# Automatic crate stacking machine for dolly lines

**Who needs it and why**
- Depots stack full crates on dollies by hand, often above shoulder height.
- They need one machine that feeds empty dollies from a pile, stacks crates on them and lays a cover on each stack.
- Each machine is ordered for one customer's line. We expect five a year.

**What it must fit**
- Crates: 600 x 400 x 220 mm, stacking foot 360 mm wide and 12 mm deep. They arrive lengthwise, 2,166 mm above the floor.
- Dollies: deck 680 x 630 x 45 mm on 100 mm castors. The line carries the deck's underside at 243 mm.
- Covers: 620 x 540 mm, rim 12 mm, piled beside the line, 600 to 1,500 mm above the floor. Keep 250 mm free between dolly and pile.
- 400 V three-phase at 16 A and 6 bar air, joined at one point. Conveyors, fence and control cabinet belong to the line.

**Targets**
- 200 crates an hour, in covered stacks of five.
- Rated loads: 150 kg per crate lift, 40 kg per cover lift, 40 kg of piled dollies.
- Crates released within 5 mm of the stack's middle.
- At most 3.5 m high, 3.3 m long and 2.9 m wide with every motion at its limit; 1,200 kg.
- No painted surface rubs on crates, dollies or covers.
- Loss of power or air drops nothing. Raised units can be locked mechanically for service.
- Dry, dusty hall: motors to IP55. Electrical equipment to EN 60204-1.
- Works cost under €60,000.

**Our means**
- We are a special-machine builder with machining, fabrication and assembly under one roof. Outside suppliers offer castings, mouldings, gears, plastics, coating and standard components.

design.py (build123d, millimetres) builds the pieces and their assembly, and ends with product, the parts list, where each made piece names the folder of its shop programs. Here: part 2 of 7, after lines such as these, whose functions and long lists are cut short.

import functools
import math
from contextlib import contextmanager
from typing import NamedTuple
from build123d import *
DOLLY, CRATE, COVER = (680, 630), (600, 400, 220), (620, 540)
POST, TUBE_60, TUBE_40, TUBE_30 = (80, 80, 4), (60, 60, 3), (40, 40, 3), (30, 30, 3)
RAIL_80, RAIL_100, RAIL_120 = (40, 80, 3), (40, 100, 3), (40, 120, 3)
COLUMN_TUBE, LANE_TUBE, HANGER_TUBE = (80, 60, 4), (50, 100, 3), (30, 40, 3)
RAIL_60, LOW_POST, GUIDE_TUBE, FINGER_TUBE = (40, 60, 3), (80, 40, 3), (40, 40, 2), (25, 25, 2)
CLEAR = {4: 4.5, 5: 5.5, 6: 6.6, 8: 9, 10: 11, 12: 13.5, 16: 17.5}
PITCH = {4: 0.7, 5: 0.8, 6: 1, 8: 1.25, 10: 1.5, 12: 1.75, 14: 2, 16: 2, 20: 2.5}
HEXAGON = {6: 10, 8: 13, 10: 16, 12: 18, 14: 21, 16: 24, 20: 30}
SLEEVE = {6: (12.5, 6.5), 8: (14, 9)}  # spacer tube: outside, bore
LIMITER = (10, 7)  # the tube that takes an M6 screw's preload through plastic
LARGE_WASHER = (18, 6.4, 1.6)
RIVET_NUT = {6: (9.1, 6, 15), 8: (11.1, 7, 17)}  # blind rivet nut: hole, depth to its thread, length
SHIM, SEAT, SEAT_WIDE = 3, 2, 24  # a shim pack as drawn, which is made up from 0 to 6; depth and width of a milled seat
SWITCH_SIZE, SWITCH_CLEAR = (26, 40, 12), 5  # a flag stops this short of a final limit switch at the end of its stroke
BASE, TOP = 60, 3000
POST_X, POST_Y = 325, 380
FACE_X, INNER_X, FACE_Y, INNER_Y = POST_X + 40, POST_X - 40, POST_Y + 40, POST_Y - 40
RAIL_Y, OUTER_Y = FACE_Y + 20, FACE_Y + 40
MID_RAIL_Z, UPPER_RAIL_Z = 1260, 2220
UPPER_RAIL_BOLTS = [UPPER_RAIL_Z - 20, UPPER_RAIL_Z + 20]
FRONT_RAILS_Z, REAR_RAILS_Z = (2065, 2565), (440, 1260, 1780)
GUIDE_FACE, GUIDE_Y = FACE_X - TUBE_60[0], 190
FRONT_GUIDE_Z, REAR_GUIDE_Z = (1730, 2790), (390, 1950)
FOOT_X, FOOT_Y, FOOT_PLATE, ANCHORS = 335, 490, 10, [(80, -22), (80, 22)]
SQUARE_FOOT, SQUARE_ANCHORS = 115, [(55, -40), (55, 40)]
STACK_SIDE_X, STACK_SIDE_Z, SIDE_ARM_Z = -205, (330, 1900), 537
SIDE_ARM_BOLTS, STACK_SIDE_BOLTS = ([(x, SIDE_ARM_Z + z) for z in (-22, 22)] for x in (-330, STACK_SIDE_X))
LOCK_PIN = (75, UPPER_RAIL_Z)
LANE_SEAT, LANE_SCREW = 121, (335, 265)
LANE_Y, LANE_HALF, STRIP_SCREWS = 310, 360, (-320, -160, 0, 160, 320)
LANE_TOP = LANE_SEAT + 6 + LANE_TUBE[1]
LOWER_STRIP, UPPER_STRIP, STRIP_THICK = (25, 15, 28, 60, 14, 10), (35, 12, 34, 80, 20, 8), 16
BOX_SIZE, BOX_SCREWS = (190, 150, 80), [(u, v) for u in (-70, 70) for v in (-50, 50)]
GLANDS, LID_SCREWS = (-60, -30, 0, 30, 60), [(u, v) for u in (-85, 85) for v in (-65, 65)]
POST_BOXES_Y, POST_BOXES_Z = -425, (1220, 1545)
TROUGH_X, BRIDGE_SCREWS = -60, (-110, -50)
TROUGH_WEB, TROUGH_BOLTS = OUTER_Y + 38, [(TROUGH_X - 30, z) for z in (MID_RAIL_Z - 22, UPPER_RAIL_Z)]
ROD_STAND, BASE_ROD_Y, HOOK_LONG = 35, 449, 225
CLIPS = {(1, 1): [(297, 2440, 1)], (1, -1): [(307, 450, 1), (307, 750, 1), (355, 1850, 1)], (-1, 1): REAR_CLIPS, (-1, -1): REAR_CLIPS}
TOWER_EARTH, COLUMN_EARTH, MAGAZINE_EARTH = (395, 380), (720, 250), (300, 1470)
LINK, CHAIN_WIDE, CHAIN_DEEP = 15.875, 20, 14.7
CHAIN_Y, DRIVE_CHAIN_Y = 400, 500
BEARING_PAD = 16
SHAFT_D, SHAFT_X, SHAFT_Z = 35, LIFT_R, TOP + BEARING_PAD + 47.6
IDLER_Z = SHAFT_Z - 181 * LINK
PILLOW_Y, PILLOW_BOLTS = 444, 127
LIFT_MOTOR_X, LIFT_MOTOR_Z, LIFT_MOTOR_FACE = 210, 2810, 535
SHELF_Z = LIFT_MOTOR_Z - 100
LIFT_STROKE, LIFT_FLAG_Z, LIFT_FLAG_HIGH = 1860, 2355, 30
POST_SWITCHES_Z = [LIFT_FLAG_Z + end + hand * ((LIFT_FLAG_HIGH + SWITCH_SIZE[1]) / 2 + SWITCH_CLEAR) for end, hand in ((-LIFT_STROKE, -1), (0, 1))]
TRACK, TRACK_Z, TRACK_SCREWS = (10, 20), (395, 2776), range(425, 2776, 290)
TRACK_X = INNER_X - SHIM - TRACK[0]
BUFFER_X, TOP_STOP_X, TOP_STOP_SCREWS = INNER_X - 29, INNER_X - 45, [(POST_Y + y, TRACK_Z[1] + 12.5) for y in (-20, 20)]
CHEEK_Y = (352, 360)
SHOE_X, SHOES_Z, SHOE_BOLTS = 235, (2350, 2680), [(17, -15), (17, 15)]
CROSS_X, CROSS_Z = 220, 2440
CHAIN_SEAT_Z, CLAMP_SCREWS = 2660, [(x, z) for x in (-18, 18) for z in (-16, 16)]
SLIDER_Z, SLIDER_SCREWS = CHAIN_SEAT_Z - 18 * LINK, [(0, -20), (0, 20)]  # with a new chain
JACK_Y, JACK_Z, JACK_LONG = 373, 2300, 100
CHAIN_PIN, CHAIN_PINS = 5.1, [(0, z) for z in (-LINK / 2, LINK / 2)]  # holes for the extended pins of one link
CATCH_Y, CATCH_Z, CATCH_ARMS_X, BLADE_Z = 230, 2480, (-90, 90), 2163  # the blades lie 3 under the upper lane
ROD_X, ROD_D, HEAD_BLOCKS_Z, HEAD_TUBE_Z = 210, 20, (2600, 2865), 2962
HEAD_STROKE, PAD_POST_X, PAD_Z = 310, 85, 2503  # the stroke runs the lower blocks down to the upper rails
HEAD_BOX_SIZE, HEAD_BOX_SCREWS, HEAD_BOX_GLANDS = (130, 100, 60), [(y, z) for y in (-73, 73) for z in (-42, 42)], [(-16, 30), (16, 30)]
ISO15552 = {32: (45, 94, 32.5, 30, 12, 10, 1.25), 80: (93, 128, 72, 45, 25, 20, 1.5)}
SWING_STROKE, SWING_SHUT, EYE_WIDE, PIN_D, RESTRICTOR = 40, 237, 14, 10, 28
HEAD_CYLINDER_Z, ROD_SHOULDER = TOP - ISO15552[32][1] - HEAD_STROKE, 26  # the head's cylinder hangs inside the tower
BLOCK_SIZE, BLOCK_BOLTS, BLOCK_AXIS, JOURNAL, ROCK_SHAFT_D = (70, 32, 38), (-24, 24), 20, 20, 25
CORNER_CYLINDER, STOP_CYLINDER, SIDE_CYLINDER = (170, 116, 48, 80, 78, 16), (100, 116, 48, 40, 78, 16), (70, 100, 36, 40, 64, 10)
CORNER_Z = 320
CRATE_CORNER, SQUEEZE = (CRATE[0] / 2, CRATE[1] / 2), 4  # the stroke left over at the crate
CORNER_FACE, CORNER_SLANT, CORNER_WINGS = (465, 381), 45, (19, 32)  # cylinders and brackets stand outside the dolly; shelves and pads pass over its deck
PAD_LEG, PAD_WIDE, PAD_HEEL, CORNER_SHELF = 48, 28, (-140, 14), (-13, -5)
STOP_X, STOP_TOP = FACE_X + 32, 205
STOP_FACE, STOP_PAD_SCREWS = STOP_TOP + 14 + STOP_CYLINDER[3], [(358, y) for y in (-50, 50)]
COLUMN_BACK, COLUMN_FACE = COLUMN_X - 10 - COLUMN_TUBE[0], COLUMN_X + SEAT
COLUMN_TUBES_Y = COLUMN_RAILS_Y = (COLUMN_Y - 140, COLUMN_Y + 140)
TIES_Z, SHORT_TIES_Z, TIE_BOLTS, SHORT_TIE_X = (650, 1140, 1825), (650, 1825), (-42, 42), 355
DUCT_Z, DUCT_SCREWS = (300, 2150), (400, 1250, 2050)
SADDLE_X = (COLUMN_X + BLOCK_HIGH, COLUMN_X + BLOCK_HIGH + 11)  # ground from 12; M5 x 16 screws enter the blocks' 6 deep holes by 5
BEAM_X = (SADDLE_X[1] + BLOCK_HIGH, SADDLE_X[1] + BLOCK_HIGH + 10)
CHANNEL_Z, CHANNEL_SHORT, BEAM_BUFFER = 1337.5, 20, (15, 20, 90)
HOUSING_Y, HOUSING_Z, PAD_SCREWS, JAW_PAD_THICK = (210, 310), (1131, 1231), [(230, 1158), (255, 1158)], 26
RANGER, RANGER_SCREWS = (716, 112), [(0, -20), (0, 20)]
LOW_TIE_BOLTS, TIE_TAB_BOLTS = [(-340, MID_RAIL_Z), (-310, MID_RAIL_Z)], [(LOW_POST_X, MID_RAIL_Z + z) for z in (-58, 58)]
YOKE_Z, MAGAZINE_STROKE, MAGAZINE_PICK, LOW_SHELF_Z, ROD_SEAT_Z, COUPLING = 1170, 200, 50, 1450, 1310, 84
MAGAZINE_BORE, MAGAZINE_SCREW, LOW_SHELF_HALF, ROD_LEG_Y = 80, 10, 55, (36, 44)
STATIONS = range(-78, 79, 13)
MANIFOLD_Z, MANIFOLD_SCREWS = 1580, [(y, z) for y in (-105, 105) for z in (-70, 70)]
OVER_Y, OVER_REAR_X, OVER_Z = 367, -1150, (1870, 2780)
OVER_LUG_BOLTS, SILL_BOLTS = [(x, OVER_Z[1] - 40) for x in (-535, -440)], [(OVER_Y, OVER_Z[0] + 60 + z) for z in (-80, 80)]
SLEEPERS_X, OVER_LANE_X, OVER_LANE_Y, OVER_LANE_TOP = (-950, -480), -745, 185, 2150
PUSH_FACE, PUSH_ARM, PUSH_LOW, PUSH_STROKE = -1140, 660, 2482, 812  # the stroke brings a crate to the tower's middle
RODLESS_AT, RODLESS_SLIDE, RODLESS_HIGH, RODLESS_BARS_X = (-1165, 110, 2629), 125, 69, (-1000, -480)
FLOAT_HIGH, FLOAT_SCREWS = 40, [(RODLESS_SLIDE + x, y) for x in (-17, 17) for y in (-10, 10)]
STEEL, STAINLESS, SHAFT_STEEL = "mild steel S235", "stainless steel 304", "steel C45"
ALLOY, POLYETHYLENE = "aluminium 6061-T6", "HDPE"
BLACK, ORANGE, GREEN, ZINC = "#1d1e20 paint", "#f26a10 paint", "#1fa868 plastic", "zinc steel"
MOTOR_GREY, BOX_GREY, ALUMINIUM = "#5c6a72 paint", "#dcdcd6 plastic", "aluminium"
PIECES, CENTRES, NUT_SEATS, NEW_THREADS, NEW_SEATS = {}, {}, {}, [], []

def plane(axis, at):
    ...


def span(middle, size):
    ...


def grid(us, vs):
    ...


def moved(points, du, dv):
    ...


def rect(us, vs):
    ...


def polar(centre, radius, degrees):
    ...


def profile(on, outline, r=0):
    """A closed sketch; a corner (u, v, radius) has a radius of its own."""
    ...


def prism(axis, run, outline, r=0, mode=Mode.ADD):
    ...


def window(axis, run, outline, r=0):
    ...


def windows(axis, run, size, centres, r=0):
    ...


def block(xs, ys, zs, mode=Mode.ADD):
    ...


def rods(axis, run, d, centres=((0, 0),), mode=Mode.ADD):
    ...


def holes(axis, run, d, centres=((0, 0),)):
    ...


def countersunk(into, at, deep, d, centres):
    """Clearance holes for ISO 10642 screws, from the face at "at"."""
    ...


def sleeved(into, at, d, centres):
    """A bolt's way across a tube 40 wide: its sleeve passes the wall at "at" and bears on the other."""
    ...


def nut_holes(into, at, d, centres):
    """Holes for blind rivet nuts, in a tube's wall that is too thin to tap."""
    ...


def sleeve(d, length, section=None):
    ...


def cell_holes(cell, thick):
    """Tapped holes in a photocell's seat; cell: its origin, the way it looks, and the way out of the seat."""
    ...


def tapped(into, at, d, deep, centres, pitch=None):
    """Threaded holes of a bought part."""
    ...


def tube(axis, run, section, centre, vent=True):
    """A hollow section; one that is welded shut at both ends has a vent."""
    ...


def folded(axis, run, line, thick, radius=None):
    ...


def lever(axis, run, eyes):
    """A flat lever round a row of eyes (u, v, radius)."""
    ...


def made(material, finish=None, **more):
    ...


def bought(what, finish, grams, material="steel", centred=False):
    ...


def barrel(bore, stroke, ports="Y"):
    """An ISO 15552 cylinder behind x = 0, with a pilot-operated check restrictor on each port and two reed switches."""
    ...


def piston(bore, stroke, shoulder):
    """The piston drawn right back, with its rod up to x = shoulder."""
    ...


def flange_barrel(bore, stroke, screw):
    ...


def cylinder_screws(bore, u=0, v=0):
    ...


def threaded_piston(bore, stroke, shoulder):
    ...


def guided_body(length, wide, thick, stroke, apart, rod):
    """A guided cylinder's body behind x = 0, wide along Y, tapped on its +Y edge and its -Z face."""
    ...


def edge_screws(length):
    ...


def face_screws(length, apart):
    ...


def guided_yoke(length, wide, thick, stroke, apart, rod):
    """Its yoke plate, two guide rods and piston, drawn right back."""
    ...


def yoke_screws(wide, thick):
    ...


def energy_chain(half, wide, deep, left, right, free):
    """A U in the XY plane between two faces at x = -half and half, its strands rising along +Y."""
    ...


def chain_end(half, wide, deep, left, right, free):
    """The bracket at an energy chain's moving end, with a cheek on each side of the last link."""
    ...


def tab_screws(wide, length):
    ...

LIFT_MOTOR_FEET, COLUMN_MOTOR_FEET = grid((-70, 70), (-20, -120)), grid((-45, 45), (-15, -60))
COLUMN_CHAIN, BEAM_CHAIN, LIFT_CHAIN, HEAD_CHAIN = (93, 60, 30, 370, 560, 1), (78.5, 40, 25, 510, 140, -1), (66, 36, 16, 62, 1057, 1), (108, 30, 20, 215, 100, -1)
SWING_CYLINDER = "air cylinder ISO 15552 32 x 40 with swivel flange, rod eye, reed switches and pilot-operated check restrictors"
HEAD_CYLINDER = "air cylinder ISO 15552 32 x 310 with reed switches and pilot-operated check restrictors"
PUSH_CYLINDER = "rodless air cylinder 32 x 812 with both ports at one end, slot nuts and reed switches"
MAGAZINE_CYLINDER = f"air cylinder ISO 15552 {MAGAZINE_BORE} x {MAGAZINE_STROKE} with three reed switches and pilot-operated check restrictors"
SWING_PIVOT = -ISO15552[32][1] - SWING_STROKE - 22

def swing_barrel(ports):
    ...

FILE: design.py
@bought(SWING_CYLINDER, ALUMINIUM, 620, "aluminium")
def make_swing_cylinder():
    with BuildPart() as part:
        swing_barrel("Y")
    return part.part


@bought(SWING_CYLINDER, ALUMINIUM, 620, "aluminium")
def make_turned_swing_cylinder():
    with BuildPart() as part:
        swing_barrel("Z")  # its swivel flange is screwed on a quarter turn round, so that the fittings lie along the pin
    return part.part


@bought(SWING_CYLINDER, "steel", 240)
def make_swing_cylinder_rod():
    eye = SWING_PIVOT + SWING_SHUT
    with BuildPart() as part:
        piston(32, SWING_STROKE, eye - 12)
        prism("X", (eye - 48, eye - 36), [polar((0, 0), 8, 60 * k) for k in range(6)])
        rods("Z", span(0, EYE_WIDE), 28, [(eye, 0)])
        holes("Z", span(0, EYE_WIDE), PIN_D, [(eye, 0)])
    return part.part


@bought("shoulder screw ISO 7379 10 x 16, M8, with locking patch", "steel", 24)
def make_shoulder_screw():
    with BuildPart() as part:
        rods("Z", (16, 23), 16)
        rods("Z", (0, 16), PIN_D - 0.04)
        rods("Z", (-13, 0), 8)
        window("Z", (19, 23), [polar((0, 0), 2.9, 60 * k) for k in range(6)])
        NEW_THREADS.append((True, 8, PITCH[8], Vector(), Vector(0, 0, -13)))
    return part.part


@bought(HEAD_CYLINDER, ALUMINIUM, 750, "aluminium")
def make_head_cylinder():
    with BuildPart() as part:
        barrel(32, HEAD_STROKE)
        tapped("X", HEAD_CYLINDER_Z - TOP, 6, 16, cylinder_screws(32))
    return part.part


@bought(HEAD_CYLINDER, "steel", 380)
def make_head_cylinder_rod():
    with BuildPart() as part:
        threaded_piston(32, HEAD_STROKE, ROD_SHOULDER)
    return part.part


RODLESS_PORTS, RODLESS_SCREWS = [(15, 28), (37, 28)], grid(span(RODLESS_SLIDE, 80), span(0, 20))


@bought(PUSH_CYLINDER, ALUMINIUM, 3500, "aluminium")
def make_pusher_cylinder():
    length = PUSH_STROKE + 2 * RODLESS_SLIDE
    with BuildPart() as part:
        prism("X", (0, length), rect(span(0, 52), (0, 56)), 4)
        holes("X", (45, length - 45), 32, [(0, 31)])
        block((45, length - 45), span(0, 6.1), (31, 56), Mode.SUBTRACT)
        rods("Y", (26, 35), 14, RODLESS_PORTS)
        for x in (RODLESS_SLIDE, length - RODLESS_SLIDE):
            block(span(x, 24), (26, 29), span(28, 6))
        tapped("Z", 0, 6, 10, grid([x - RODLESS_AT[0] for x in RODLESS_BARS_X], span(0, 30)))
    return part.part


@bought(PUSH_CYLINDER, ALUMINIUM, 550, "aluminium")
def make_pusher_cylinder_slide():
    with BuildPart() as part:
        rods("X", span(RODLESS_SLIDE, 160), 31.9, [(0, 31)])
        block(span(RODLESS_SLIDE, 100), span(0, 6), (31, 57))
        prism("X", span(RODLESS_SLIDE, 152), rect(span(0, 36), (56.1, RODLESS_HIGH)), 2)
        tapped("-Z", RODLESS_HIGH, 6, 12, RODLESS_SCREWS)
    return part.part


FLOATING_BRACKET = "floating bracket for rodless cylinder 32, free by 3 across and in height"


@bought(FLOATING_BRACKET, ZINC, 230)
def make_floating_fork():
    with BuildPart() as part:
        block(span(RODLESS_SLIDE, 100), span(0, 36), (0, 6))
        block(span(RODLESS_SLIDE, 32), span(0, 36), (6, 24))
        block(span(RODLESS_SLIDE, 16.1), span(0, 36), (6, 24), Mode.SUBTRACT)
        holes("Z", (0, 6), CLEAR[6], RODLESS_SCREWS)
    return part.part


@bought(FLOATING_BRACKET, ZINC, 220)
def make_floating_tongue():
    with BuildPart() as part:
        block(span(RODLESS_SLIDE, 50), span(0, 36), (FLOAT_HIGH - 12, FLOAT_HIGH))
        block(span(RODLESS_SLIDE, 16), span(0, 30), (10, FLOAT_HIGH - 12))
        tapped("-Z", FLOAT_HIGH, 6, 12, FLOAT_SCREWS)
    return part.part


@bought(MAGAZINE_CYLINDER, ALUMINIUM, 3000, "aluminium")
def make_magazine_cylinder():
    with BuildPart() as part:
        flange_barrel(MAGAZINE_BORE, MAGAZINE_STROKE, MAGAZINE_SCREW)
    return part.part


@bought(MAGAZINE_CYLINDER, "steel", 1700)
def make_magazine_cylinder_rod():
    with BuildPart() as part:
        threaded_piston(MAGAZINE_BORE, MAGAZINE_STROKE, LOW_SHELF_Z - ROD_SEAT_Z - COUPLING - 10)
    return part.part


@bought("self-aligning rod coupling M20 x 1.5, free by 2 across and 4 degrees", ZINC, 720)
def make_rod_coupling():
    d, pitch = ISO15552[MAGAZINE_BORE][5:]
    flats = [polar((0, 0), HEXAGON[d] / math.sqrt(3), 60 * k) for k in range(6)]
    with BuildPart() as part:  # its ball and socket are drawn as one
        prism("X", (-COUPLING, -46), flats)
        rods("X", (-46, -10), 42)
        prism("X", (-10, 0), flats)
        rods("X", (0, 2 * d), d)
        tapped("X", -COUPLING, d, 36, [(0, 0)], pitch)
        NEW_THREADS.append((True, d, pitch, Vector(), Vector(2 * d, 0, 0)))
    return part.part


CORNER_UNIT, STOP_UNIT, SIDE_UNIT = (f"guided air cylinder {size} with magnetic piston and reed switches" for size in ("32 x 80", "32 x 40", "20 x 40"))


@bought(CORNER_UNIT, ALUMINIUM, 1900, "aluminium")
def make_corner_cylinder():
    with BuildPart() as part:
        guided_body(*CORNER_CYLINDER)
    return part.part


@bought(CORNER_UNIT, "steel", 1100)
def make_corner_cylinder_yoke():
    with BuildPart() as part:
        guided_yoke(*CORNER_CYLINDER)
    return part.part


@bought(STOP_UNIT, ALUMINIUM, 1200, "aluminium")
def make_stop_cylinder():
    with BuildPart() as part:
        guided_body(*STOP_CYLINDER)
    return part.part


@bought(STOP_UNIT, "steel", 800)
def make_stop_cylinder_yoke():
    with BuildPart() as part:
        guided_yoke(*STOP_CYLINDER)
    return part.part


@bought(SIDE_UNIT, ALUMINIUM, 550, "aluminium")
def make_side_cylinder():
    with BuildPart() as part:
        guided_body(*SIDE_CYLINDER)
    return part.part


@bought(SIDE_UNIT, "steel", 350)
def make_side_cylinder_yoke():
    with BuildPart() as part:
        guided_yoke(*SIDE_CYLINDER)
    return part.part


TERMINAL_BOX = "terminal box 190 x 150 x 80 IP65 with a terminal strip and M20 glands with multi-hole inserts"


def terminal_case():
    wide, high, deep = BOX_SIZE
    prism("Z", (0, deep - 20), rect(span(0, wide), span(0, high)), 10)
    window("Z", (4, deep - 20), rect(span(0, wide - 6), span(0, high - 6)), 7)
    rods("Z", (0, deep - 20), 16, LID_SCREWS)
    tapped("-Z", deep - 20, 4, 14, LID_SCREWS)
    block(span(0, 140), (-5, 35), (4, 44))
    windows("Z", (40, 44), (5, 5), grid(range(-60, 61, 10), (5, 25)))
    rods("Y", (-high / 2 - 22, -high / 2), 22, [(x, 30) for x in GLANDS])
    holes("Y", (-high / 2 - 22, 3 - high / 2), 10.4, [(x, 30) for x in GLANDS])
    holes("Z", (0, 4), CLEAR[5], BOX_SCREWS)  # the sealing caps over these screws are left out


@bought(TERMINAL_BOX, BOX_GREY, 620, "PC")
def make_terminal_box():
    with BuildPart() as part:
        terminal_case()
    return part.part


def side_gland(hand):
    rods("X", (hand * BOX_SIZE[0] / 2, hand * (BOX_SIZE[0] / 2 + 22)), 22, [SIDE_GLAND])
    holes("X", (hand * (BOX_SIZE[0] / 2 - 3), hand * (BOX_SIZE[0] / 2 + 22)), 10.4, [SIDE_GLAND])


@bought(TERMINAL_BOX + ", one of them at the right side", BOX_GREY, 630, "PC")
def make_beam_terminal_box():
    with BuildPart() as part:
        terminal_case()
        side_gland(1)
    return part.part


@bought(TERMINAL_BOX + ", one of them at the left side", BOX_GREY, 630, "PC")
def make_post_terminal_box():
    with BuildPart() as part:
        terminal_case()
        side_gland(-1)
    return part.part


@bought("gasketed lid for terminal box 190 x 150", BOX_GREY, 160, "PC")
def make_terminal_box_lid():
    wide, high, deep = BOX_SIZE
    with BuildPart() as part:
        prism("Z", (deep - 20, deep), rect(span(0, wide), span(0, high)), 10)
        fillet(part.edges().group_by(Axis.Z)[-1], 3)
        window("Z", (deep - 20, deep - 3), rect(span(0, wide - 6), span(0, high - 6)), 7)
        rods("Z", (deep - 20, deep - 3), 16, LID_SCREWS)
        holes("Z", (deep - 20, deep), CLEAR[4], LID_SCREWS)
        holes("Z", (deep - 5, deep), 8, LID_SCREWS)
    return part.part


@bought("sensor junction box 130 x 100 x 60 IP65, 24 V, with a mounting flange and two M16 glands", "#23262e plastic", 380, "PC")
def make_head_junction_box():
    with BuildPart() as part:
        long, high, deep = HEAD_BOX_SIZE
        prism("Z", (0, 4), rect(span(0, long + 30), span(0, high)), 6)
        prism("Z", (4, deep - 10), rect(span(0, long - 4), span(0, high - 4)), 6)
        prism("Z", (deep - 10, deep), rect(span(0, long), span(0, high)), 8)
        rods("X", (-long / 2 - 18, 2 - long / 2), 18, HEAD_BOX_GLANDS)
        holes("X", (-long / 2 - 18, -long / 2 - 10), 5.4, HEAD_BOX_GLANDS)
        holes("Z", (0, 4), CLEAR[4], HEAD_BOX_SCREWS)
    return part.part


@bought("valve terminal 24 V, 10 bistable 5/2 valves and one 5/3 valve, multipole plug", "#8e9090 paint", 3800, "aluminium")
def make_valve_terminal():
    with BuildPart() as part:
        prism("Z", (0, 4), rect(span(0, 240), span(0, 170)), 8)
        prism("Z", (4, 75), rect(span(0, 180), span(0, 200)), 5)
        rods("Y", (-112, -100), 10, grid(STATIONS, (25, 50)))
        holes("Z", (0, 4), CLEAR[6], MANIFOLD_SCREWS)
    return part.part


@bought("solenoid valve block, 2 bistable 5/2 valves, 24 V 1 W, G1/8", ALUMINIUM, 260, "aluminium")
def make_gripper_valve():
    with BuildPart() as part:
        prism("Z", (0, 26), rect(span(0, 54), span(0, 44)), 2)
        prism("X", span(0, 150), rect(span(0, 22), (2, 26)), 3)
        rods("Y", span(0, 68), 10, grid(VALVE_PORTS, [13]))
        rods("X", (75, 87), 8, [(0, 14)])
        holes("Z", (0, 26), CLEAR[4], grid([0], span(0, 32)))
    return part.part


@bought("diffuse photocell 24 V with background suppression and M12 plug", "#2c5ea8 plastic", 60, "ABS")
def make_photocell():
    with BuildPart() as part:
        prism("Z", (0, 22), rect(span(0, 50), span(0, 50)), 4)
        rods("X", (25, 27), 14, [(8, 11)])
        rods("Y", (-40, -25), 12, [(0, 11)])
        holes("Z", (0, 22), CLEAR[4], PHOTOCELL_SCREWS)
    return part.part


@bought("laser distance sensor 24 V, 50 to 1500, analogue output", "#2c5ea8 plastic", 70, "ABS")
def make_distance_sensor():
    with BuildPart() as part:
        prism("Z", (0, 26), rect(span(0, 24), span(0, 54)), 3)
        rods("Z", (-2, 0), 12)
        rods("Y", (-37, -27), 10, [(0, 13)])
        holes("Z", (0, 26), CLEAR[4], RANGER_SCREWS)
    return part.part


@bought("inductive switch 24 V PNP, range 8, block 40 x 26 x 12", "#d9b21c plastic", 30, "ABS")
def make_limit_switch():
    with BuildPart() as part:
        prism("Z", (0, SWITCH_SIZE[2]), rect(span(0, SWITCH_SIZE[0]), span(0, SWITCH_SIZE[1])), 2)
        holes("Z", (0, SWITCH_SIZE[2]), CLEAR[4], SWITCH_SCREWS)
    return part.part


VALVE_PORTS, CONNECTOR_ENTRIES = (-20, -8, 8, 20), [(x, z) for x in (-19.5, -6.5, 6.5, 19.5) for z in (11, 24, 37, 50)]
SIDE_GLAND = (25, 30)
PHOTOCELL_SCREWS, SWITCH_SCREWS, CONNECTOR_SCREWS = [(-17, -17), (17, -17)], [(0, -10), (0, 10)], [(0, -69), (0, 69)]


@bought("heavy-duty connector, 400 V 16 A power, signal, earth and air modules, with two 16-way entry plates", "#9a9c9c paint", 750, "aluminium")
def make_base_connector():
    with BuildPart() as part:
        prism("Z", (0, 5), rect(span(0, 44), span(0, 154)), 6)
        prism("Z", (5, 58), rect(span(0, 60), span(0, 116)), 4)
        rods("Y", span(0, 124), 11.8, CONNECTOR_ENTRIES)
        window("Z", (46, 58), rect(span(0, 36), span(0, 104)), 3)
        rods("Z", (46, 55), 4, grid((-8, 8), range(-40, 41, 16)))
        holes("Z", (0, 5), CLEAR[6], CONNECTOR_SCREWS)
    return part.part


@bought("crimp ring terminal M6 for 10 mm2", "#c9c9c4 steel", 6, "copper")
def make_ring_terminal():
    with BuildPart() as part:
        lever("Z", (0, 1.5), [(0, 0, 6), (14, 0, 3)])
        rods("X", (10, 22), 8, [(0, 4.01)])
        holes("Z", (0, 1.5), 6.4)
    return part.part


@bought("screw-on cable clip with strap, for bundles to 36", "black plastic", 6, "PA6")
def make_cable_clip():
    with BuildPart() as part:
        prism("Y", span(0, 16), rect(span(33, 40), (0, 40)), 10)
        block((-8, 25), span(0, 16), (0, 3))
        window("Y", span(0, 16), rect(span(33, 36), (2, 38)), 8)
        holes("Z", (0, 3), CLEAR[4])
    return part.part


def rivet_nut(d):
    outside, start, length = RIVET_NUT[d]  # the flush head and the bulge behind the wall are left out
    rods("Z", (-length, 0), outside)
    holes("Z", (-start, 0), CLEAR[d])
    tapped("-Z", -start, d, length - start, [(0, 0)])


@bought("blind rivet nut M6, knurled, flush head", ZINC, 4)
def make_small_rivet_nut():
    with BuildPart() as part:
        rivet_nut(6)
    return part.part


@bought("blind rivet nut M8, knurled, flush head", ZINC, 6)
def make_large_rivet_nut():
    with BuildPart() as part:
        rivet_nut(8)
    return part.part


@bought("pack of stainless shim washers 20 x 6.6, leaves 0.1 to 1 thick", "stainless steel", 7)
def make_shim_pack():
    with BuildPart() as part:
        rods("Z", (-SHIM, 0), 20)
        holes("Z", (-SHIM, 0), CLEAR[6])
    return part.part


@bought("large washer ISO 7093, M6", ZINC, 3)
def make_large_washer():
    outside, bore, thick = LARGE_WASHER
    with BuildPart() as part:
        rods("Z", (-thick, 0), outside)
        holes("Z", (-thick, 0), bore)
    return part.part


@bought("headed sleeve nut M6, stainless, sleeve 10 x 26, head 18", "stainless steel", 15)
def make_sleeve_nut():
    with BuildPart() as part:
        rods("Z", (0, 3), 18)
        rods("Z", (-JAW_PAD_THICK, 0), LIMITER[0])
        window("Z", (0, 3), [polar((0, 0), 2.9, 60 * k) for k in range(6)])
        tapped("Z", -JAW_PAD_THICK, 6, JAW_PAD_THICK - 2, [(0, 0)])
    return part.part


@bought("cable trunking 60 x 60, galvanised, perforated, with edge protection at its outlets", "#8f989c steel", 3400, centred=True)
def make_cable_duct():
    xs, ys = (COLUMN_BACK - 60, COLUMN_BACK), span(COLUMN_TUBES_Y[0], 60)
    with BuildPart() as part:
        prism("Z", DUCT_Z, rect(xs, ys), 2)
        window("Z", DUCT_Z, rect((xs[0] + 1, xs[1] - 1), (ys[0] + 1, ys[1] - 1)), 1)
        holes("Y", (ys[1] - 1, ys[1]), 7, [(xs[0] + 30, z) for z in range(DUCT_Z[0] + 25, DUCT_Z[1], 50) if not 1050 < z < 1150])
        window("Y", (ys[1] - 1, ys[1]), rect((xs[0] + 6, xs[1] - 6), (1060, 1140)), 15)
        holes("X", (xs[1] - 1, xs[1]), CLEAR[6], [(COLUMN_TUBES_Y[0], z) for z in DUCT_SCREWS])
        holes("X", (xs[0], xs[0] + 1), 14, [(COLUMN_TUBES_Y[0], z) for z in DUCT_SCREWS])
    return part.part


@bought("energy chain 60 x 30 with end brackets", "black plastic", 1000, "PA6")
def make_column_energy_chain():
    with BuildPart() as part:
        energy_chain(*COLUMN_CHAIN)
    return part.part


@bought("energy chain 60 x 30 with end brackets", "black plastic", 12, "PA6")
def make_column_chain_end():
    with BuildPart() as part:
        chain_end(*COLUMN_CHAIN)
    return part.part


@bought("energy chain 40 x 25 with end brackets", "black plastic", 420, "PA6")
def make_beam_energy_chain():
    with BuildPart() as part:
        energy_chain(*BEAM_CHAIN)
    return part.part


@bought("energy chain 40 x 25 with end brackets", "black plastic", 7, "PA6")
def make_beam_chain_end():
    with BuildPart() as part:
        chain_end(*BEAM_CHAIN)
    return part.part


@bought("energy chain 36 x 16 with end brackets", "black plastic", 400, "PA6")
def make_lift_energy_chain():
    with BuildPart() as part:
        energy_chain(*LIFT_CHAIN)
    return part.part


@bought("energy chain 36 x 16 with end brackets", "black plastic", 5, "PA6")
def make_lift_chain_end():
    with BuildPart() as part:
        chain_end(*LIFT_CHAIN)
    return part.part


@bought("energy chain 30 x 20 with end brackets", "black plastic", 150, "PA6")
def make_head_energy_chain():
    with BuildPart() as part:
        energy_chain(*HEAD_CHAIN)
    return part.part


@bought("energy chain 30 x 20 with end brackets", "black plastic", 4, "PA6")
def make_head_chain_end():
    with BuildPart() as part:
        chain_end(*HEAD_CHAIN)
    return part.part


@bought("elastomer profile damper 28 x 26, stroke 12, 17 J, with M6 stud", "black rubber", 20, "TPU")
def make_buffer():
    with BuildPart() as part:
        revolve(profile(Plane.XZ, [(0, 0), (11, 0), (14, 13, 20), (11, 26), (0, 26)]), Axis.Z)
        rods("Z", (-10, 0), 6)
        NEW_THREADS.append((True, 6, PITCH[6], Vector(), Vector(0, 0, -10)))
    return part.part


@bought("polyurethane buffer pad 90 x 15 x 20, 70 Shore A", "black rubber", 32, "TPU")
def make_beam_buffer():
    with BuildPart() as part:
        block(span(0, BEAM_BUFFER[0]), span(0, BEAM_BUFFER[2]), (0, BEAM_BUFFER[1]))
    return part.part


def plug(section):
    wide, high, wall = section  # its ribs stand 0.5 proud of the tube's bore; drawn as they lie once driven in
    prism("Z", (0, 3), rect(span(0, wide), span(0, high)), 2 * wall)
    prism("Z", (-8, 0), rect(span(0, wide - 2 * wall), span(0, high - 2 * wall)), wall)


@bought("ribbed tube plug 80 x 80", "black plastic", 35, "HDPE")
def make_post_plug():
    with BuildPart() as part:
        plug(POST)
    return part.part


@bought("ribbed tube plug 80 x 40", "black plastic", 18, "HDPE")
def make_rail_plug():
    with BuildPart() as part:
        plug(RAIL_80)
    return part.part


@bought("ribbed tube plug 60 x 40", "black plastic", 13, "HDPE")
def make_fork_plug():
    with BuildPart() as part:
        plug(RAIL_60)
    return part.part


@bought("ribbed tube plug 100 x 40", "black plastic", 22, "HDPE")
def make_base_rail_plug():
    with BuildPart() as part:
        plug(RAIL_100)
    return part.part


@bought("ribbed tube plug 40 x 40", "black plastic", 9, "HDPE")
def make_cross_rail_plug():
    with BuildPart() as part:
        plug(TUBE_40)
    return part.part


# ---------------------------------------------------------------- Tower


def post(sx, sy):
    tube("Z", (BASE, TOP), POST, (sx * POST_X, sy * POST_Y), vent=False)
    nut_holes("X" if sx > 0 else "-X", sx * INNER_X, 6, grid([sy * POST_Y], TRACK_SCREWS) + [(sy * y, z) for y, z in TOP_STOP_SCREWS])
    nut_holes("-Y" if sy > 0 else "Y", sy * FACE_Y, 8, grid([sx * POST_X], UPPER_RAIL_BOLTS))
    holes("Y", (sy * POST_Y, sy * FACE_Y), 4, [clip[:2] for clip in CLIPS[sx, sy]])
    if sx < 0:
        nut_holes("-Y" if sy > 0 else "Y", sy * FACE_Y, 6, SIDE_ARM_BOLTS)
        nut_holes("X", -FACE_X, 8, [(sy * y, z) for y, z in SILL_BOLTS])


@made(STEEL, BLACK)
def make_near_front_post():
    with BuildPart() as part:
        post(1, -1)
    return part.part


@made(STEEL, BLACK)
def make_near_rear_post():
    with BuildPart() as part:
        post(-1, -1)
    return part.part


@made(STEEL, BLACK)
def make_far_front_post():
    with BuildPart() as part:
        post(1, 1)
        nut_holes("-Y", FACE_Y, 8, [(SHORT_TIE_X - 10, z + up) for z in SHORT_TIES_Z for up in TIE_BOLTS])
        holes("Y", (INNER_Y, POST_Y), 4, [(INNER_X + 15, z + up) for z in POST_SWITCHES_Z for _, up in SWITCH_SCREWS])
    return part.part


@made(STEEL, BLACK)
def make_far_rear_post():
    with BuildPart() as part:
        post(-1, 1)
        nut_holes("-Y", FACE_Y, 8, [(-POST_X, z + up) for z in TIES_Z for up in TIE_BOLTS])
    return part.part


@made(STEEL, BLACK)
def make_base_rail():
    with BuildPart() as part:
        tube("X", (-FACE_X, FACE_X), RAIL_100, (RAIL_Y, BASE + 50), vent=False)
    return part.part


@made(STEEL, BLACK)
def make_base_cross_tube():
    with BuildPart() as part:
        tube("Y", (-INNER_Y, INNER_Y), TUBE_60, (FACE_X - 30, LANE_SEAT - 30), vent=False)
        nut_holes("-Z", LANE_SEAT, 6, grid(LANE_SCREW[:1], span(0, 2 * LANE_SCREW[1])))
    return part.part


@made(STEEL, BLACK)
def make_lane_stub():
    with BuildPart() as part:
        tube("Y", (LANE_SCREW[1] - 20, INNER_Y), TUBE_60, (FACE_X - 30, LANE_SEAT - 30), vent=False)
        nut_holes("-Z", LANE_SEAT, 6, [LANE_SCREW])
    return part.part


@made(STEEL, BLACK)
def make_near_mid_rail():
    with BuildPart() as part:
        tube("X", (-FACE_X, FACE_X), RAIL_80, (-RAIL_Y, MID_RAIL_Z), vent=False)
        sleeved("Y", -OUTER_Y, 6, [(STACK_SIDE_X, MID_RAIL_Z)])
    return part.part


@made(STEEL, BLACK)
def make_far_mid_rail():
    with BuildPart() as part:
        tube("X", (-FACE_X, FACE_X), RAIL_80, (RAIL_Y, MID_RAIL_Z), vent=False)
        nut_holes("-Y", OUTER_Y, 6, TROUGH_BOLTS[:1])
        sleeved("-Y", OUTER_Y, 6, [(STACK_SIDE_X, MID_RAIL_Z)])
    return part.part


@made(STEEL, BLACK)
def make_tie_pad():
    with BuildPart() as part:
        prism("Y", (OUTER_Y, OUTER_Y + 20), rect(span(-POST_X, 66), span(MID_RAIL_Z, 66)), 4)
        holes("Y", (OUTER_Y, OUTER_Y + 20), 8, LOW_TIE_BOLTS)
    return part.part


def upper_rail(sy):
    tube("X", (-FACE_X, FACE_X), RAIL_80, (sy * RAIL_Y, UPPER_RAIL_Z), vent=False)
    sleeved("-Y" if sy > 0 else "Y", sy * OUTER_Y, 8, grid((-POST_X, POST_X), UPPER_RAIL_BOLTS))
    holes("Y", (sy * FACE_Y, sy * OUTER_Y), SLEEVE[6][0] + 0.2, grid((-ROD_X, ROD_X), UPPER_RAIL_BOLTS))
    holes("Z", (UPPER_RAIL_Z, UPPER_RAIL_Z + 40), ROD_D + 0.5, grid((-ROD_X, ROD_X), [sy * RAIL_Y]))
    holes("Y", (sy * FACE_Y, sy * OUTER_Y), CLEAR[16], [LOCK_PIN])  # for work under the lift, its cheeks rest on the two lock bolts put through here


@made(STEEL, BLACK)
def make_near_upper_rail():
    with BuildPart() as part:
        upper_rail(-1)
    return part.part


@made(STEEL, BLACK)
def make_far_upper_rail():
    with BuildPart() as part:
        upper_rail(1)
        nut_holes("-Y", OUTER_Y, 6, TROUGH_BOLTS[1:])
    return part.part


@made(STEEL, BLACK)
def make_top_rail():
    with BuildPart() as part:
        tube("X", (-FACE_X, FACE_X), RAIL_100, (RAIL_Y, TOP - 50), vent=False)
        holes("Z", (TOP - 100, TOP), ROD_D + 0.5, grid((-ROD_X, ROD_X), [RAIL_Y]))
        nut_holes("-Z", TOP, 6, grid(BRIDGE_SCREWS, [RAIL_Y]))
    return part.part


@made(STEEL, BLACK)
def make_header():
    with BuildPart() as part:
        half = [(FACE_Y, TOP - 200), (FACE_Y, TOP - 100), (OUTER_Y, TOP - 100), (OUTER_Y, TOP)]
        prism("X", (FACE_X, FACE_X + 6), half + [(-y, z) for y, z in half[::-1]], 3)
    return part.part

@made(STEEL, BLACK)
def make_cross_rail():
    with BuildPart() as part:
        tube("Y", (-FACE_Y, FACE_Y), TUBE_40, (FACE_X + 20, 0), vent=False)
        sleeved("-X", FACE_X + 40, 6, grid((-GUIDE_Y, GUIDE_Y), [0]))
    return part.part


@made(STEEL, ZINC)
def make_small_sleeve():
    with BuildPart() as part:
        sleeve(6, 37)
    return part.part


@made(STEEL, ZINC)
def make_large_sleeve():
    with BuildPart() as part:
        sleeve(8, 37)
    return part.part


@made(STEEL, BLACK)
def make_bearing_pad():
    with BuildPart() as part:
        prism("Z", (TOP, TOP + BEARING_PAD), rect(span(SHAFT_X, 180), span(PILLOW_Y, 48)), 4)
        holes("Z", (TOP, TOP + BEARING_PAD), 14, grid(span(SHAFT_X, PILLOW_BOLTS), [PILLOW_Y]))
    return part.part


@made(STEEL, BLACK)
def make_idler_lug():
    with BuildPart() as part:
        prism("Y", (CHAIN_Y + 26, CHAIN_Y + 42), [(SHAFT_X - 45, BASE + 100, 0), (SHAFT_X + 45, BASE + 100, 0), (SHAFT_X + 28, IDLER_Z + 28), (SHAFT_X - 28, IDLER_Z + 28)], 15)
        holes("Y", (CHAIN_Y + 26, CHAIN_Y + 42), 16, [(SHAFT_X, IDLER_Z)])
    return part.part


@made(STEEL, BLACK)
def make_motor_shelf():
    with BuildPart() as part:
        folded("X", span(LIFT_MOTOR_X, 200), [(OUTER_Y + 4, TOP - 15), (OUTER_Y + 4, SHELF_Z - 4), (675, SHELF_Z - 4)], 8)
        windows("Z", (SHELF_Z - 8, SHELF_Z), (27, CLEAR[10]), [(LIFT_MOTOR_X + x, LIFT_MOTOR_FACE - z) for x, z in LIFT_MOTOR_FEET], 5)  # slots set the drive chain's slack
        windows("Y", (OUTER_Y, OUTER_Y + 8), (68, 68), [(ROD_X, HEAD_BLOCKS_Z[1])], 4)  # the head's guide block goes in here
    return part.part


@made(STEEL, BLACK)
def make_shelf_gusset():
    with BuildPart() as part:
        back = OUTER_Y + 8
        prism("X", (LIFT_MOTOR_X + 85, LIFT_MOTOR_X + 93), [(back, SHELF_Z + 15), (back + 15, SHELF_Z), (LIFT_MOTOR_FACE - 8, SHELF_Z), (LIFT_MOTOR_FACE - 8, SHELF_Z + 60), (back + 15, TOP - 40), (back, TOP - 40)])
    return part.part


@made(STEEL, BLACK)
def make_buffer_seat():
    with BuildPart() as part:
        prism("Z", (TRACK_Z[0] - 12, TRACK_Z[0]), rect((TOP_STOP_X, INNER_X), span(POST_Y, 30)))
        holes("Z", (TRACK_Z[0] - 12, TRACK_Z[0]), 6, [(BUFFER_X, POST_Y)])
    return part.part


@made(STEEL, ZINC)
def make_top_stop():
    with BuildPart() as part:
        block((TOP_STOP_X, INNER_X), span(POST_Y, 56), (TRACK_Z[1], TRACK_Z[1] + 25))
        holes("X", (TOP_STOP_X, INNER_X), CLEAR[6], TOP_STOP_SCREWS)
        holes("Z", (TRACK_Z[1], TRACK_Z[1] + 25), 6, [(BUFFER_X, POST_Y)])
    return part.part


@made(STEEL, BLACK)
def make_foot_lug():
    with BuildPart() as part:
        prism("Z", (BASE - 10, BASE), [(-85, -30), (25, -30, 15), (25, 30, 15), (-85, 30)])
        holes("Z", (BASE - 10, BASE), 22)
    return part.part


@made(STEEL, ZINC)
def make_foot_plate():
    with BuildPart() as part:
        prism("Z", (0, FOOT_PLATE), rect((-35, 100), span(0, 85)), 12)
        holes("Z", (0, FOOT_PLATE), 20)
        holes("Z", (0, FOOT_PLATE), CLEAR[12], ANCHORS)  # M12 floor anchors, drilled through the plate where it stands out from under the frame
    return part.part


@made(STEEL, ZINC)
def make_square_foot_plate():
    with BuildPart() as part:
        prism("Z", (0, FOOT_PLATE), rect(span(15, SQUARE_FOOT), span(0, SQUARE_FOOT)), 12)
        holes("Z", (0, FOOT_PLATE), 20)
        holes("Z", (0, FOOT_PLATE), CLEAR[12], SQUARE_ANCHORS)  # M12 floor anchors
    return part.part


@made(STEEL, BLACK)
def make_box_plate():
    with BuildPart() as part:
        prism("X", (FACE_X, FACE_X + 8), rect(span(POST_BOXES_Y, 180), (POST_BOXES_Z[0] - 70, POST_BOXES_Z[1] + 85)), 6)
        holes("X", (FACE_X, FACE_X + 8), 5, [screw for z in POST_BOXES_Z for screw in moved(BOX_SCREWS, POST_BOXES_Y, z)])
    return part.part


def bow(length, stand=ROD_STAND, legs=2):
    with BuildLine() as line:
        FilletPolyline(*[(-length / 2, 0, 0), (-length / 2, 0, stand), (length / 2, 0, stand), (length / 2, 0, 0)][:2 + legs], radius=15)
    with BuildSketch(Plane((-length / 2, 0, 0))) as section:
        Circle(5)
    sweep(section.sketch, line.line)


@made(STAINLESS)
def make_cable_rod():
    with BuildPart() as part:
        bow(300)
    return part.part


@made(STAINLESS)
def make_sill_cable_rod():
    with BuildPart() as part:
        bow(240, 65)
    return part.part


@made(STAINLESS)
def make_cable_hook():
    with BuildPart() as part:
        bow(HOOK_LONG, legs=1)
    return part.part


@made(STAINLESS)
def make_cable_flag():
    with BuildPart() as part:
        low = BASE + 100 + ROD_STAND - 8  # leads are tied up it
        prism("Y", (BASE_ROD_Y + 5, BASE_ROD_Y + 7), [(-9, low), (9, low), (23, low + 55, 40), (23, low + 130), (-23, low + 130), (-23, low + 55, 40)], 3)
    return part.part


LIFT_CHAIN_AT, HEAD_CHAIN_AT, COLUMN_CHAIN_AT, BEAM_CHAIN_AT = (TROUGH_X, CHEEK_Y[1] + LIFT_CHAIN[0], 1248), (348, -482, 2535), (SADDLE_X[0] - COLUMN_CHAIN[0], 930, 600), (BEAM_X[0] - 1, 840, 1141.5)
#: origin, the way each looks, and the way out of its seat
BASE_CELL = ((200, 447, 390), (0, *polar((0, 0), 1, 215)), (-1, 0, 0))  # down onto the deck: a dolly is in the tower
GUIDE_CELL = ((FACE_X + 25, -GUIDE_Y - 11, 2195), (-1, 0, 0), (0, 1, 0))  # through the guide: a crate is home on the catches
HEAD_CELL = ((PAD_POST_X + 25, 17, 2760), (0, 0, -1), (1, 0, 0))
OVER_CELL = ((-1375, -350, 2515), (0, *polar((0, 0), 1, -55)), (1, 0, 0))  # down at the lane: a crate is coming in
HEIGHT_CELL = ((-1381, OVER_Y - 3, OVER_LANE_TOP + 16 + CRATE[2]), (0, -1, 0), (-1, 0, 0))  # 8 over the rim: a load is too high
GATE_CELL = ((-430, POST_Y - 5, 2260), (0, -1, 0), (0, 0, 1))  # a crate stands at the gate, and the pawl has dropped behind it
RIM_CELL = ((228, -312, 2325), (0, *polar((0, 0), 1, -56)), (-1, 0, 0))  # on the lift: the top of the stack is 8 under the blades
LIFT_CHAIN_SCREWS = [[(TROUGH_X + across, LIFT_CHAIN_AT[2] + along) for along, across in tab_screws(LIFT_CHAIN[1], length)] for length in LIFT_CHAIN[3:5]]


def tab_holes(at, chain, strand):
    """(y, z) of the screws in one end of an energy chain that hangs upright."""
    return [(at[1] + across, at[2] + along) for along, across in tab_screws(chain[1], chain[3 + strand])]


@made(STEEL, ORANGE)
def make_lift_chain_anchor():
    with BuildPart() as part:
        face = LIFT_CHAIN_AT[1] + LIFT_CHAIN[0]  # in the trough, outside the tower: the chain loops under the mid rail, and nothing on the lift passes its fixed strand
        prism("Y", (face, face + 6), rect(span(TROUGH_X, 44), span(LIFT_CHAIN_SCREWS[0][0][1], 50)))
        holes("Y", (face, face + 6), 4, LIFT_CHAIN_SCREWS[0])
    return part.part


@made(STEEL, BLACK)
def make_head_chain_anchor():
    with BuildPart() as part:
        face = HEAD_CHAIN_AT[0] + HEAD_CHAIN[0]  # the chain's loop reaches round the front post
        folded("Z", (2620, 2670), [(FACE_X, -POST_Y - 15), (face + 2.5, -POST_Y - 15), (face + 2.5, -502)], 5)
        holes("X", (face, face + 5), 4, tab_holes(HEAD_CHAIN_AT, HEAD_CHAIN, 1))
    return part.part


@made(STEEL, BLACK)
def make_photocell_stand():
    with BuildPart() as part:
        x, y, z = BASE_CELL[0]
        prism("X", (x, x + 10), [(426, BASE + 100), (442, BASE + 100), (442, z - 150), (y + 33, z - 30), (y + 33, z + 25), (y - 21, z + 25)])
        cell_holes(BASE_CELL, 10)
    return part.part


@made(STEEL, BLACK)
def make_cylinder_bridge():
    with BuildPart() as part:
        rear, front = BRIDGE_SCREWS[0] - 15, BRIDGE_SCREWS[1] + 15
        half = [(rear, OUTER_Y), (front, OUTER_Y), (front, 140), (28, 35)]
        prism("Z", (TOP, TOP + 10), half + [(x, -y) for x, y in half[::-1]], 5)
        holes("Z", (TOP, TOP + 10), CLEAR[6], grid(BRIDGE_SCREWS, (-RAIL_Y, RAIL_Y)) + cylinder_screws(32))
    return part.part


@made(STEEL, ORANGE)
def make_cable_trough():
    with BuildPart() as part:
        left, right, low, web = TROUGH_X - 49, TROUGH_X + 29, MID_RAIL_Z - 5, (TROUGH_WEB, TROUGH_WEB + 3)  # it covers the lift's energy chain
        folded("Z", (low, UPPER_RAIL_Z + 40), [(left, OUTER_Y), (left, TROUGH_WEB + 1.5), (right, TROUGH_WEB + 1.5), (right, OUTER_Y)], 3)
        prism("Y", web, [(left + 7, low), (left + 7, low - 33, 4), (left + 42, low - 33, 4), (left + 42, low)])
        holes("Y", web, CLEAR[6], TROUGH_BOLTS)
    return part.part


@made(STEEL, ZINC)
def make_trough_sleeve():
    with BuildPart() as part:
        sleeve(6, TROUGH_WEB - OUTER_Y)
    return part.part


def stack_guide(run, rails):
    """Its flat face stands 5 off the crates' ends, and overlaps them by 34. Its lower end is cut on the slant."""
    tube("Z", run, TUBE_60, ((GUIDE_FACE + FACE_X) / 2, GUIDE_Y), vent=False)
    window("Y", span(GUIDE_Y, 60), [(FACE_X, run[0]), (GUIDE_FACE, run[0] + 60 * math.tan(math.radians(30))), (GUIDE_FACE, run[0])])
    nut_holes("-X", FACE_X, 6, grid([GUIDE_Y], rails))


@made(STAINLESS)
def make_front_guide():
    with BuildPart() as part:
        stack_guide(FRONT_GUIDE_Z, FRONT_RAILS_Z)
        holes("X", (GUIDE_FACE, FACE_X), 18, [(GUIDE_Y, GUIDE_CELL[0][2] + 8)])
    return part.part


@made(STAINLESS, "#6a6a66 stainless steel")
def make_stop_sheet():
    with BuildPart() as part:
        prism("X", (GUIDE_FACE - 3, GUIDE_FACE), rect(span(0, 2 * GUIDE_Y + 40), (2340, 2550)), 5)  # ends the pushed crate's run within 2 of the stack's middle
    return part.part


@made(STAINLESS)
def make_photocell_pad():
    with BuildPart() as part:
        prism("Z", (-10, 0), rect(span(0, 50), span(PHOTOCELL_SCREWS[0][1], 16)))
        holes("Z", (-10, 0), 4, PHOTOCELL_SCREWS)
    return part.part


@made(STAINLESS)
def make_rear_guide():
    with BuildPart() as part:
        stack_guide(REAR_GUIDE_Z, REAR_RAILS_Z)
        top = REAR_GUIDE_Z[1]  # slanted, to lead a descending crate in
        window("Y", span(GUIDE_Y, 60), [(FACE_X, top), (GUIDE_FACE, top), (GUIDE_FACE, top - 60)])
    return part.part


@made(STAINLESS)
def make_stack_corner_guide():
    with BuildPart() as part:
        y, top = CRATE_CORNER[1] + 6.5, REAR_GUIDE_Z[1] - 110  # lines the crates' long side 5 off, behind the lift's cross tube
        folded("X", (-GUIDE_FACE, -CROSS_X - 32), [(y, REAR_GUIDE_Z[0] + 40), (y, top), polar((y, top), 45, 78)], 3)
    return part.part


@made(STAINLESS)
def make_stack_side_guide():
    with BuildPart() as part:
        tube("Z", STACK_SIDE_Z, GUIDE_TUBE, (STACK_SIDE_X, FACE_Y - 20), vent=False)
        nut_holes("-Y", FACE_Y, 6, [*STACK_SIDE_BOLTS, (STACK_SIDE_X, MID_RAIL_Z)])
    return part.part


@made(STEEL, BLACK)
def make_side_guide_arm():
    with BuildPart() as part:
        prism("Y", (FACE_Y, FACE_Y + 8), rect((SIDE_ARM_BOLTS[0][0] - 12, STACK_SIDE_X + 12), span(SIDE_ARM_Z, 80)), 4)
        holes("Y", (FACE_Y, FACE_Y + 8), CLEAR[6], SIDE_ARM_BOLTS + STACK_SIDE_BOLTS)
    return part.part


@made(STAINLESS)
def make_lift_track():
    with BuildPart() as part:  # shimmed plumb and to gauge, on holes that are drilled in line once the tower is welded
        block((TRACK_X, TRACK_X + TRACK[0]), span(POST_Y, TRACK[1]), TRACK_Z)
        countersunk("X", TRACK_X, TRACK[0], 6, grid([POST_Y], TRACK_SCREWS))
    return part.part


KEYS_Y = (9 - CHAIN_Y, CHAIN_Y - 9, DRIVE_CHAIN_Y + 9)


@made(SHAFT_STEEL, "steel")
def make_lift_shaft():
    with BuildPart() as part:
        rods("Y", (-475, 535), SHAFT_D, [(SHAFT_X, SHAFT_Z)])
        chamfer(part.edges().filter_by(GeomType.CIRCLE), 1)
        with BuildSketch(plane("Z", SHAFT_Z + SHAFT_D / 2)):
            with Locations(*grid([SHAFT_X], KEYS_Y)):
                SlotOverall(36.2, 10, rotation=90)  # DIN 6885 keyway 10 x 5
        extrude(amount=-5, mode=Mode.SUBTRACT)
    return part.part


# ---------------------------------------------------------------- Lane and centring station


@made(STAINLESS)
def make_lane_foot():
    with BuildPart() as part:
        prism("Z", (LANE_SEAT, LANE_SEAT + 6), rect(span(LANE_SCREW[0], 44), (LANE_SCREW[1] - 12, LANE_Y + 25)), 4)
        holes("Z", (LANE_SEAT, LANE_SEAT + 6), CLEAR[6], [LANE_SCREW])
    return part.part


@made(STAINLESS)
def make_lane_rail():
    with BuildPart() as part:
        tube("X", (-LANE_HALF, LANE_HALF), LANE_TUBE, (LANE_Y, LANE_TOP - 50), vent=False)
        nut_holes("-Z", LANE_TOP, 6, grid(STRIP_SCREWS, [LANE_Y]))
    return part.part


@made(STAINLESS)
def make_lane_rail_end():
    with BuildPart() as part:
        prism("X", (LANE_HALF, LANE_HALF + 3), rect(span(LANE_Y, 48), span(LANE_TOP - 50, 98)), 5)
    return part.part


def strip_edges(strip):
    """The plan of a wear strip's inner edge and of its lip's inner face, from its middle: both draw back toward its ends, and lead the work in."""
    half, lip, _, taper, *draws = strip
    return [[(-LANE_HALF, y + draw), (taper - LANE_HALF, y), (LANE_HALF - taper, y), (LANE_HALF, y + draw)] for y, draw in zip((-half, half - lip), draws)]


def wear_strip(strip, x, y, z):
    for edge, run in zip(strip_edges(strip), ((z, z + STRIP_THICK), (z + STRIP_THICK, z + strip[2]))):
        prism("Z", run, moved(edge + [(LANE_HALF, strip[0]), (-LANE_HALF, strip[0])], x, y))
    countersunk("-Z", z + STRIP_THICK, STRIP_THICK, 6, moved(grid(STRIP_SCREWS, [0]), x, y))


@made(POLYETHYLENE, GREEN)
def make_wear_strip():
    with BuildPart() as part:
        wear_strip(LOWER_STRIP, 0, LANE_Y, LANE_TOP)
    return part.part


def corner_point(along, across):
    """Plan position of a point on a corner cylinder: along its stroke from its face, and across it toward the post."""
    return polar(polar(CORNER_FACE, -along, CORNER_SLANT), across, CORNER_SLANT + 90)


def slanted(x, y):
    """A step in the tower's plan, as one along a corner cylinder's stroke and across it."""
    step = Vector(x, y).rotate(Axis.Z, -CORNER_SLANT)
    return -step.X, step.Y


NOTCH = moved([slanted(CRATE_CORNER[0] - CORNER_FACE[0], CRATE_CORNER[1] - CORNER_FACE[1])], SQUEEZE - CORNER_CYLINDER[3], 0)[0]
CORNER_PAD_SCREWS = [slanted(PAD_WIDE / 2, 16 - PAD_LEG), slanted(16 - PAD_LEG, PAD_WIDE / 2), (PAD_HEEL[0] + 40, 0)]  # from the notch


def corner_bracket():
    top = CORNER_Z + CORNER_CYLINDER[1] / 2
    prism("Z", (top, top + 8), [(FACE_X, FACE_Y - 8), (FACE_X, INNER_Y + 8), (*corner_point(-8, -26), 8), (*corner_point(-165, -26), 8), (*corner_point(-165, 26), 8), (*corner_point(-40, 26), 20)])
    holes("Z", (top, top + 8), CLEAR[6], [corner_point(*screw) for screw in edge_screws(CORNER_CYLINDER[0])])


@made(STEEL, BLACK)
def make_front_corner_bracket():
    with BuildPart() as part:
        corner_bracket()
    return part.part


@made(STEEL, BLACK)
def make_rear_corner_bracket():
    with BuildPart() as part:
        corner_bracket()
        holes("Z", (CORNER_Z, CORNER_Z + 100), 6, [TOWER_EARTH])
    return part.part


@made(STEEL, ORANGE)
def make_corner_plate():
    with BuildPart() as part:
        outer, inner = (15.5, 27), (15.5, -27)  # one wing lies along the lane, and one across it
        folded("Y", span(0, CORNER_CYLINDER[1] - 4), [polar(outer, CORNER_WINGS[0], CORNER_SLANT), outer, inner, polar(inner, CORNER_WINGS[1], -CORNER_SLANT)], 3)
        holes("X", (14, 17), CLEAR[6], yoke_screws(*CORNER_CYLINDER[1:3]))
    return part.part


@made(STEEL, ORANGE)
def make_corner_shelf():
    with BuildPart() as part:
        leg = [(PAD_WIDE, -8), (PAD_WIDE, -PAD_LEG), (3, -PAD_LEG)]
        under_pad = moved([slanted(*corner) for corner in [*leg, (3, 3), *(corner[::-1] for corner in leg[::-1])]], *NOTCH)
        prism("Y", CORNER_SHELF, [(17, -22, 0), *under_pad, (17, 22, 0)], 4)
        holes("Y", CORNER_SHELF, 6, moved(CORNER_PAD_SCREWS, *NOTCH))
    return part.part


@made(POLYETHYLENE, GREEN)
def make_corner_pad():
    with BuildPart() as part:
        leg = [(*slanted(0, -PAD_LEG), 4), (*slanted(PAD_WIDE, -PAD_LEG), 4), (*slanted(PAD_WIDE, -8), 12), (PAD_HEEL[0], -PAD_HEEL[1], 4)]
        prism("Y", (-5, 20), [(0, 0, 7), *leg, *((along, -across, r) for along, across, r in leg[::-1])])
        countersunk("-Y", 20, 25, 6, CORNER_PAD_SCREWS)
    return part.part


STOP_SCREWS = [(y, STOP_TOP + x) for x, y in face_screws(STOP_CYLINDER[0], STOP_CYLINDER[4])]
STOP_YOKE_SCREWS = [(STOP_X + z, y) for y, z in yoke_screws(*STOP_CYLINDER[1:3])]


@made(STEEL, BLACK)
def make_stop_plate():
    with BuildPart() as part:
        prism("X", (FACE_X, FACE_X + 8), rect(span(0, 116), (LANE_SEAT - 46, STOP_TOP - 3)), 5)
        countersunk("X", FACE_X, 8, 6, STOP_SCREWS)
    return part.part


@made(STEEL, ORANGE)
def make_stop_bracket():
    with BuildPart() as part:
        folded("Y", span(0, 152), [(348, STOP_FACE + 3), (436, STOP_FACE + 3), (436, STOP_FACE - 28)], 6)  # its painted edge lies 4 behind the pad's face
        holes("Z", (STOP_FACE, STOP_FACE + 6), CLEAR[6], STOP_YOKE_SCREWS)
        holes("Z", (STOP_FACE, STOP_FACE + 6), 6, STOP_PAD_SCREWS)
    return part.part


@made(POLYETHYLENE, GREEN)
def make_stop_pad():
    with BuildPart() as part:
        prism("Z", (STOP_FACE + 6, STOP_FACE + 22), rect((344, 372), span(0, 152)), 3)
        countersunk("-Z", STOP_FACE + 22, 16, 6, STOP_PAD_SCREWS)
    return part.part


# ---------------------------------------------------------------- Lift carriage


@made(STEEL, ORANGE)
def make_cheek():
    with BuildPart() as part:
        outline = [(-275, 2300), (275, 2300), (275, 2715), (232, 2715), (232, 2600), (60, 2600), (60, 2700), (-100, 2700), (-100, 2760), (-160, 2760), (-160, 2600), (-232, 2600), (-232, 2715), (-275, 2715)]
        prism("Y", CHEEK_Y, outline, 5)
        windows("Y", CHEEK_Y, (130, 130), grid((-130, 130), [2470]), 6)
        window("Y", CHEEK_Y, rect(span(0, 36), (2335, 2565)), 6)
        holes("Y", CHEEK_Y, 4, LIFT_CHAIN_SCREWS[1])
        holes("Y", CHEEK_Y, 8, [(hand * (SHOE_X + x), z + up) for hand in (-1, 1) for z in SHOES_Z for x, up in SHOE_BOLTS])
    return part.part


@made(STEEL, ORANGE)
def make_carriage_tube():
    with BuildPart() as part:
        tube("Y", (-CHEEK_Y[0], CHEEK_Y[0]), TUBE_40, (CROSS_X, CROSS_Z), vent=False)
        nut_holes("-Z", CROSS_Z + 20, 6, [(CROSS_X, hand * CATCH_Y + y) for hand in (-1, 1) for y in BLOCK_BOLTS])
    return part.part


@made(STEEL, ORANGE)
def make_carriage_rib():
    with BuildPart() as part:
        prism("X", (28, 36), rect((CHEEK_Y[1], CHAIN_Y + 9), (2305, 2695)))
    return part.part


@made(STEEL, ORANGE)
def make_lift_flag():
    with BuildPart() as part:
        folded("Z", span(LIFT_FLAG_Z, LIFT_FLAG_HIGH), [(268, CHEEK_Y[0]), (268, INNER_Y - 19), (INNER_X + 27, INNER_Y - 19)], 4)  # passes the switches at 5
    return part.part


def chain_seat(wide):
    block(span(0, wide), (CHEEK_Y[1], CHAIN_Y - CHAIN_WIDE / 2), span(0, 60))
    holes("Y", (CHEEK_Y[1], CHAIN_Y), 6, CLAMP_SCREWS)
    holes("Y", (CHEEK_Y[1], CHAIN_Y), CHAIN_PIN, CHAIN_PINS)


@made(STEEL, ORANGE)
def make_chain_seat():
    with BuildPart() as part:
        chain_seat(56)
    return part.part


@made(STEEL, ZINC)
def make_chain_slider():
    with BuildPart() as part:  # its jack screw lifts it between the ribs to take up 47 of chain; then two links, 32, are taken out and it starts again
        chain_seat(55)
        holes("Y", (CHEEK_Y[1], CHAIN_Y), 8, SLIDER_SCREWS)
    return part.part


@made(STEEL, ZINC)
def make_slider_plate():
    with BuildPart() as part:
        prism("Y", (CHEEK_Y[0] - 6, CHEEK_Y[0]), rect(span(0, 56), span(0, 60)), 4)  # clamps the slider to the cheek
        holes("Y", (CHEEK_Y[0] - 6, CHEEK_Y[0]), CLEAR[8], SLIDER_SCREWS)
    return part.part


@made(STEEL, ORANGE)
def make_jack_lug():
    with BuildPart() as part:
        block(span(0, 56), (CHEEK_Y[1], CHEEK_Y[1] + 25), (JACK_Z, JACK_Z + 15))
        holes("Z", (JACK_Z, JACK_Z + 15), 10, [(0, JACK_Y)])
    return part.part


@made(STEEL, ORANGE)
def make_rim_cell_tab():
    with BuildPart() as part:
        x, y, z = RIM_CELL[0]
        prism("X", (x, x + 6), [(-CHEEK_Y[0], z - 25), (y + 34, z - 25, 6), (y + 34, z + 35, 6), (-CHEEK_Y[0], z + 35)])
        cell_holes(RIM_CELL, 6)
    return part.part


@made(STEEL, ZINC)
def make_chain_clamp():
    with BuildPart() as part:
        face = CHAIN_Y + CHAIN_WIDE / 2 + 6  # a link's two extended pins lie in this plate and the seat, and carry the lift; the pins are left out
        prism("Y", (face - 6, face), rect(span(0, 62), span(0, 60)), 4)
        countersunk("-Y", face, 6, 6, CLAMP_SCREWS)
        holes("Y", (face - 6, face), CHAIN_PIN, CHAIN_PINS)
    return part.part
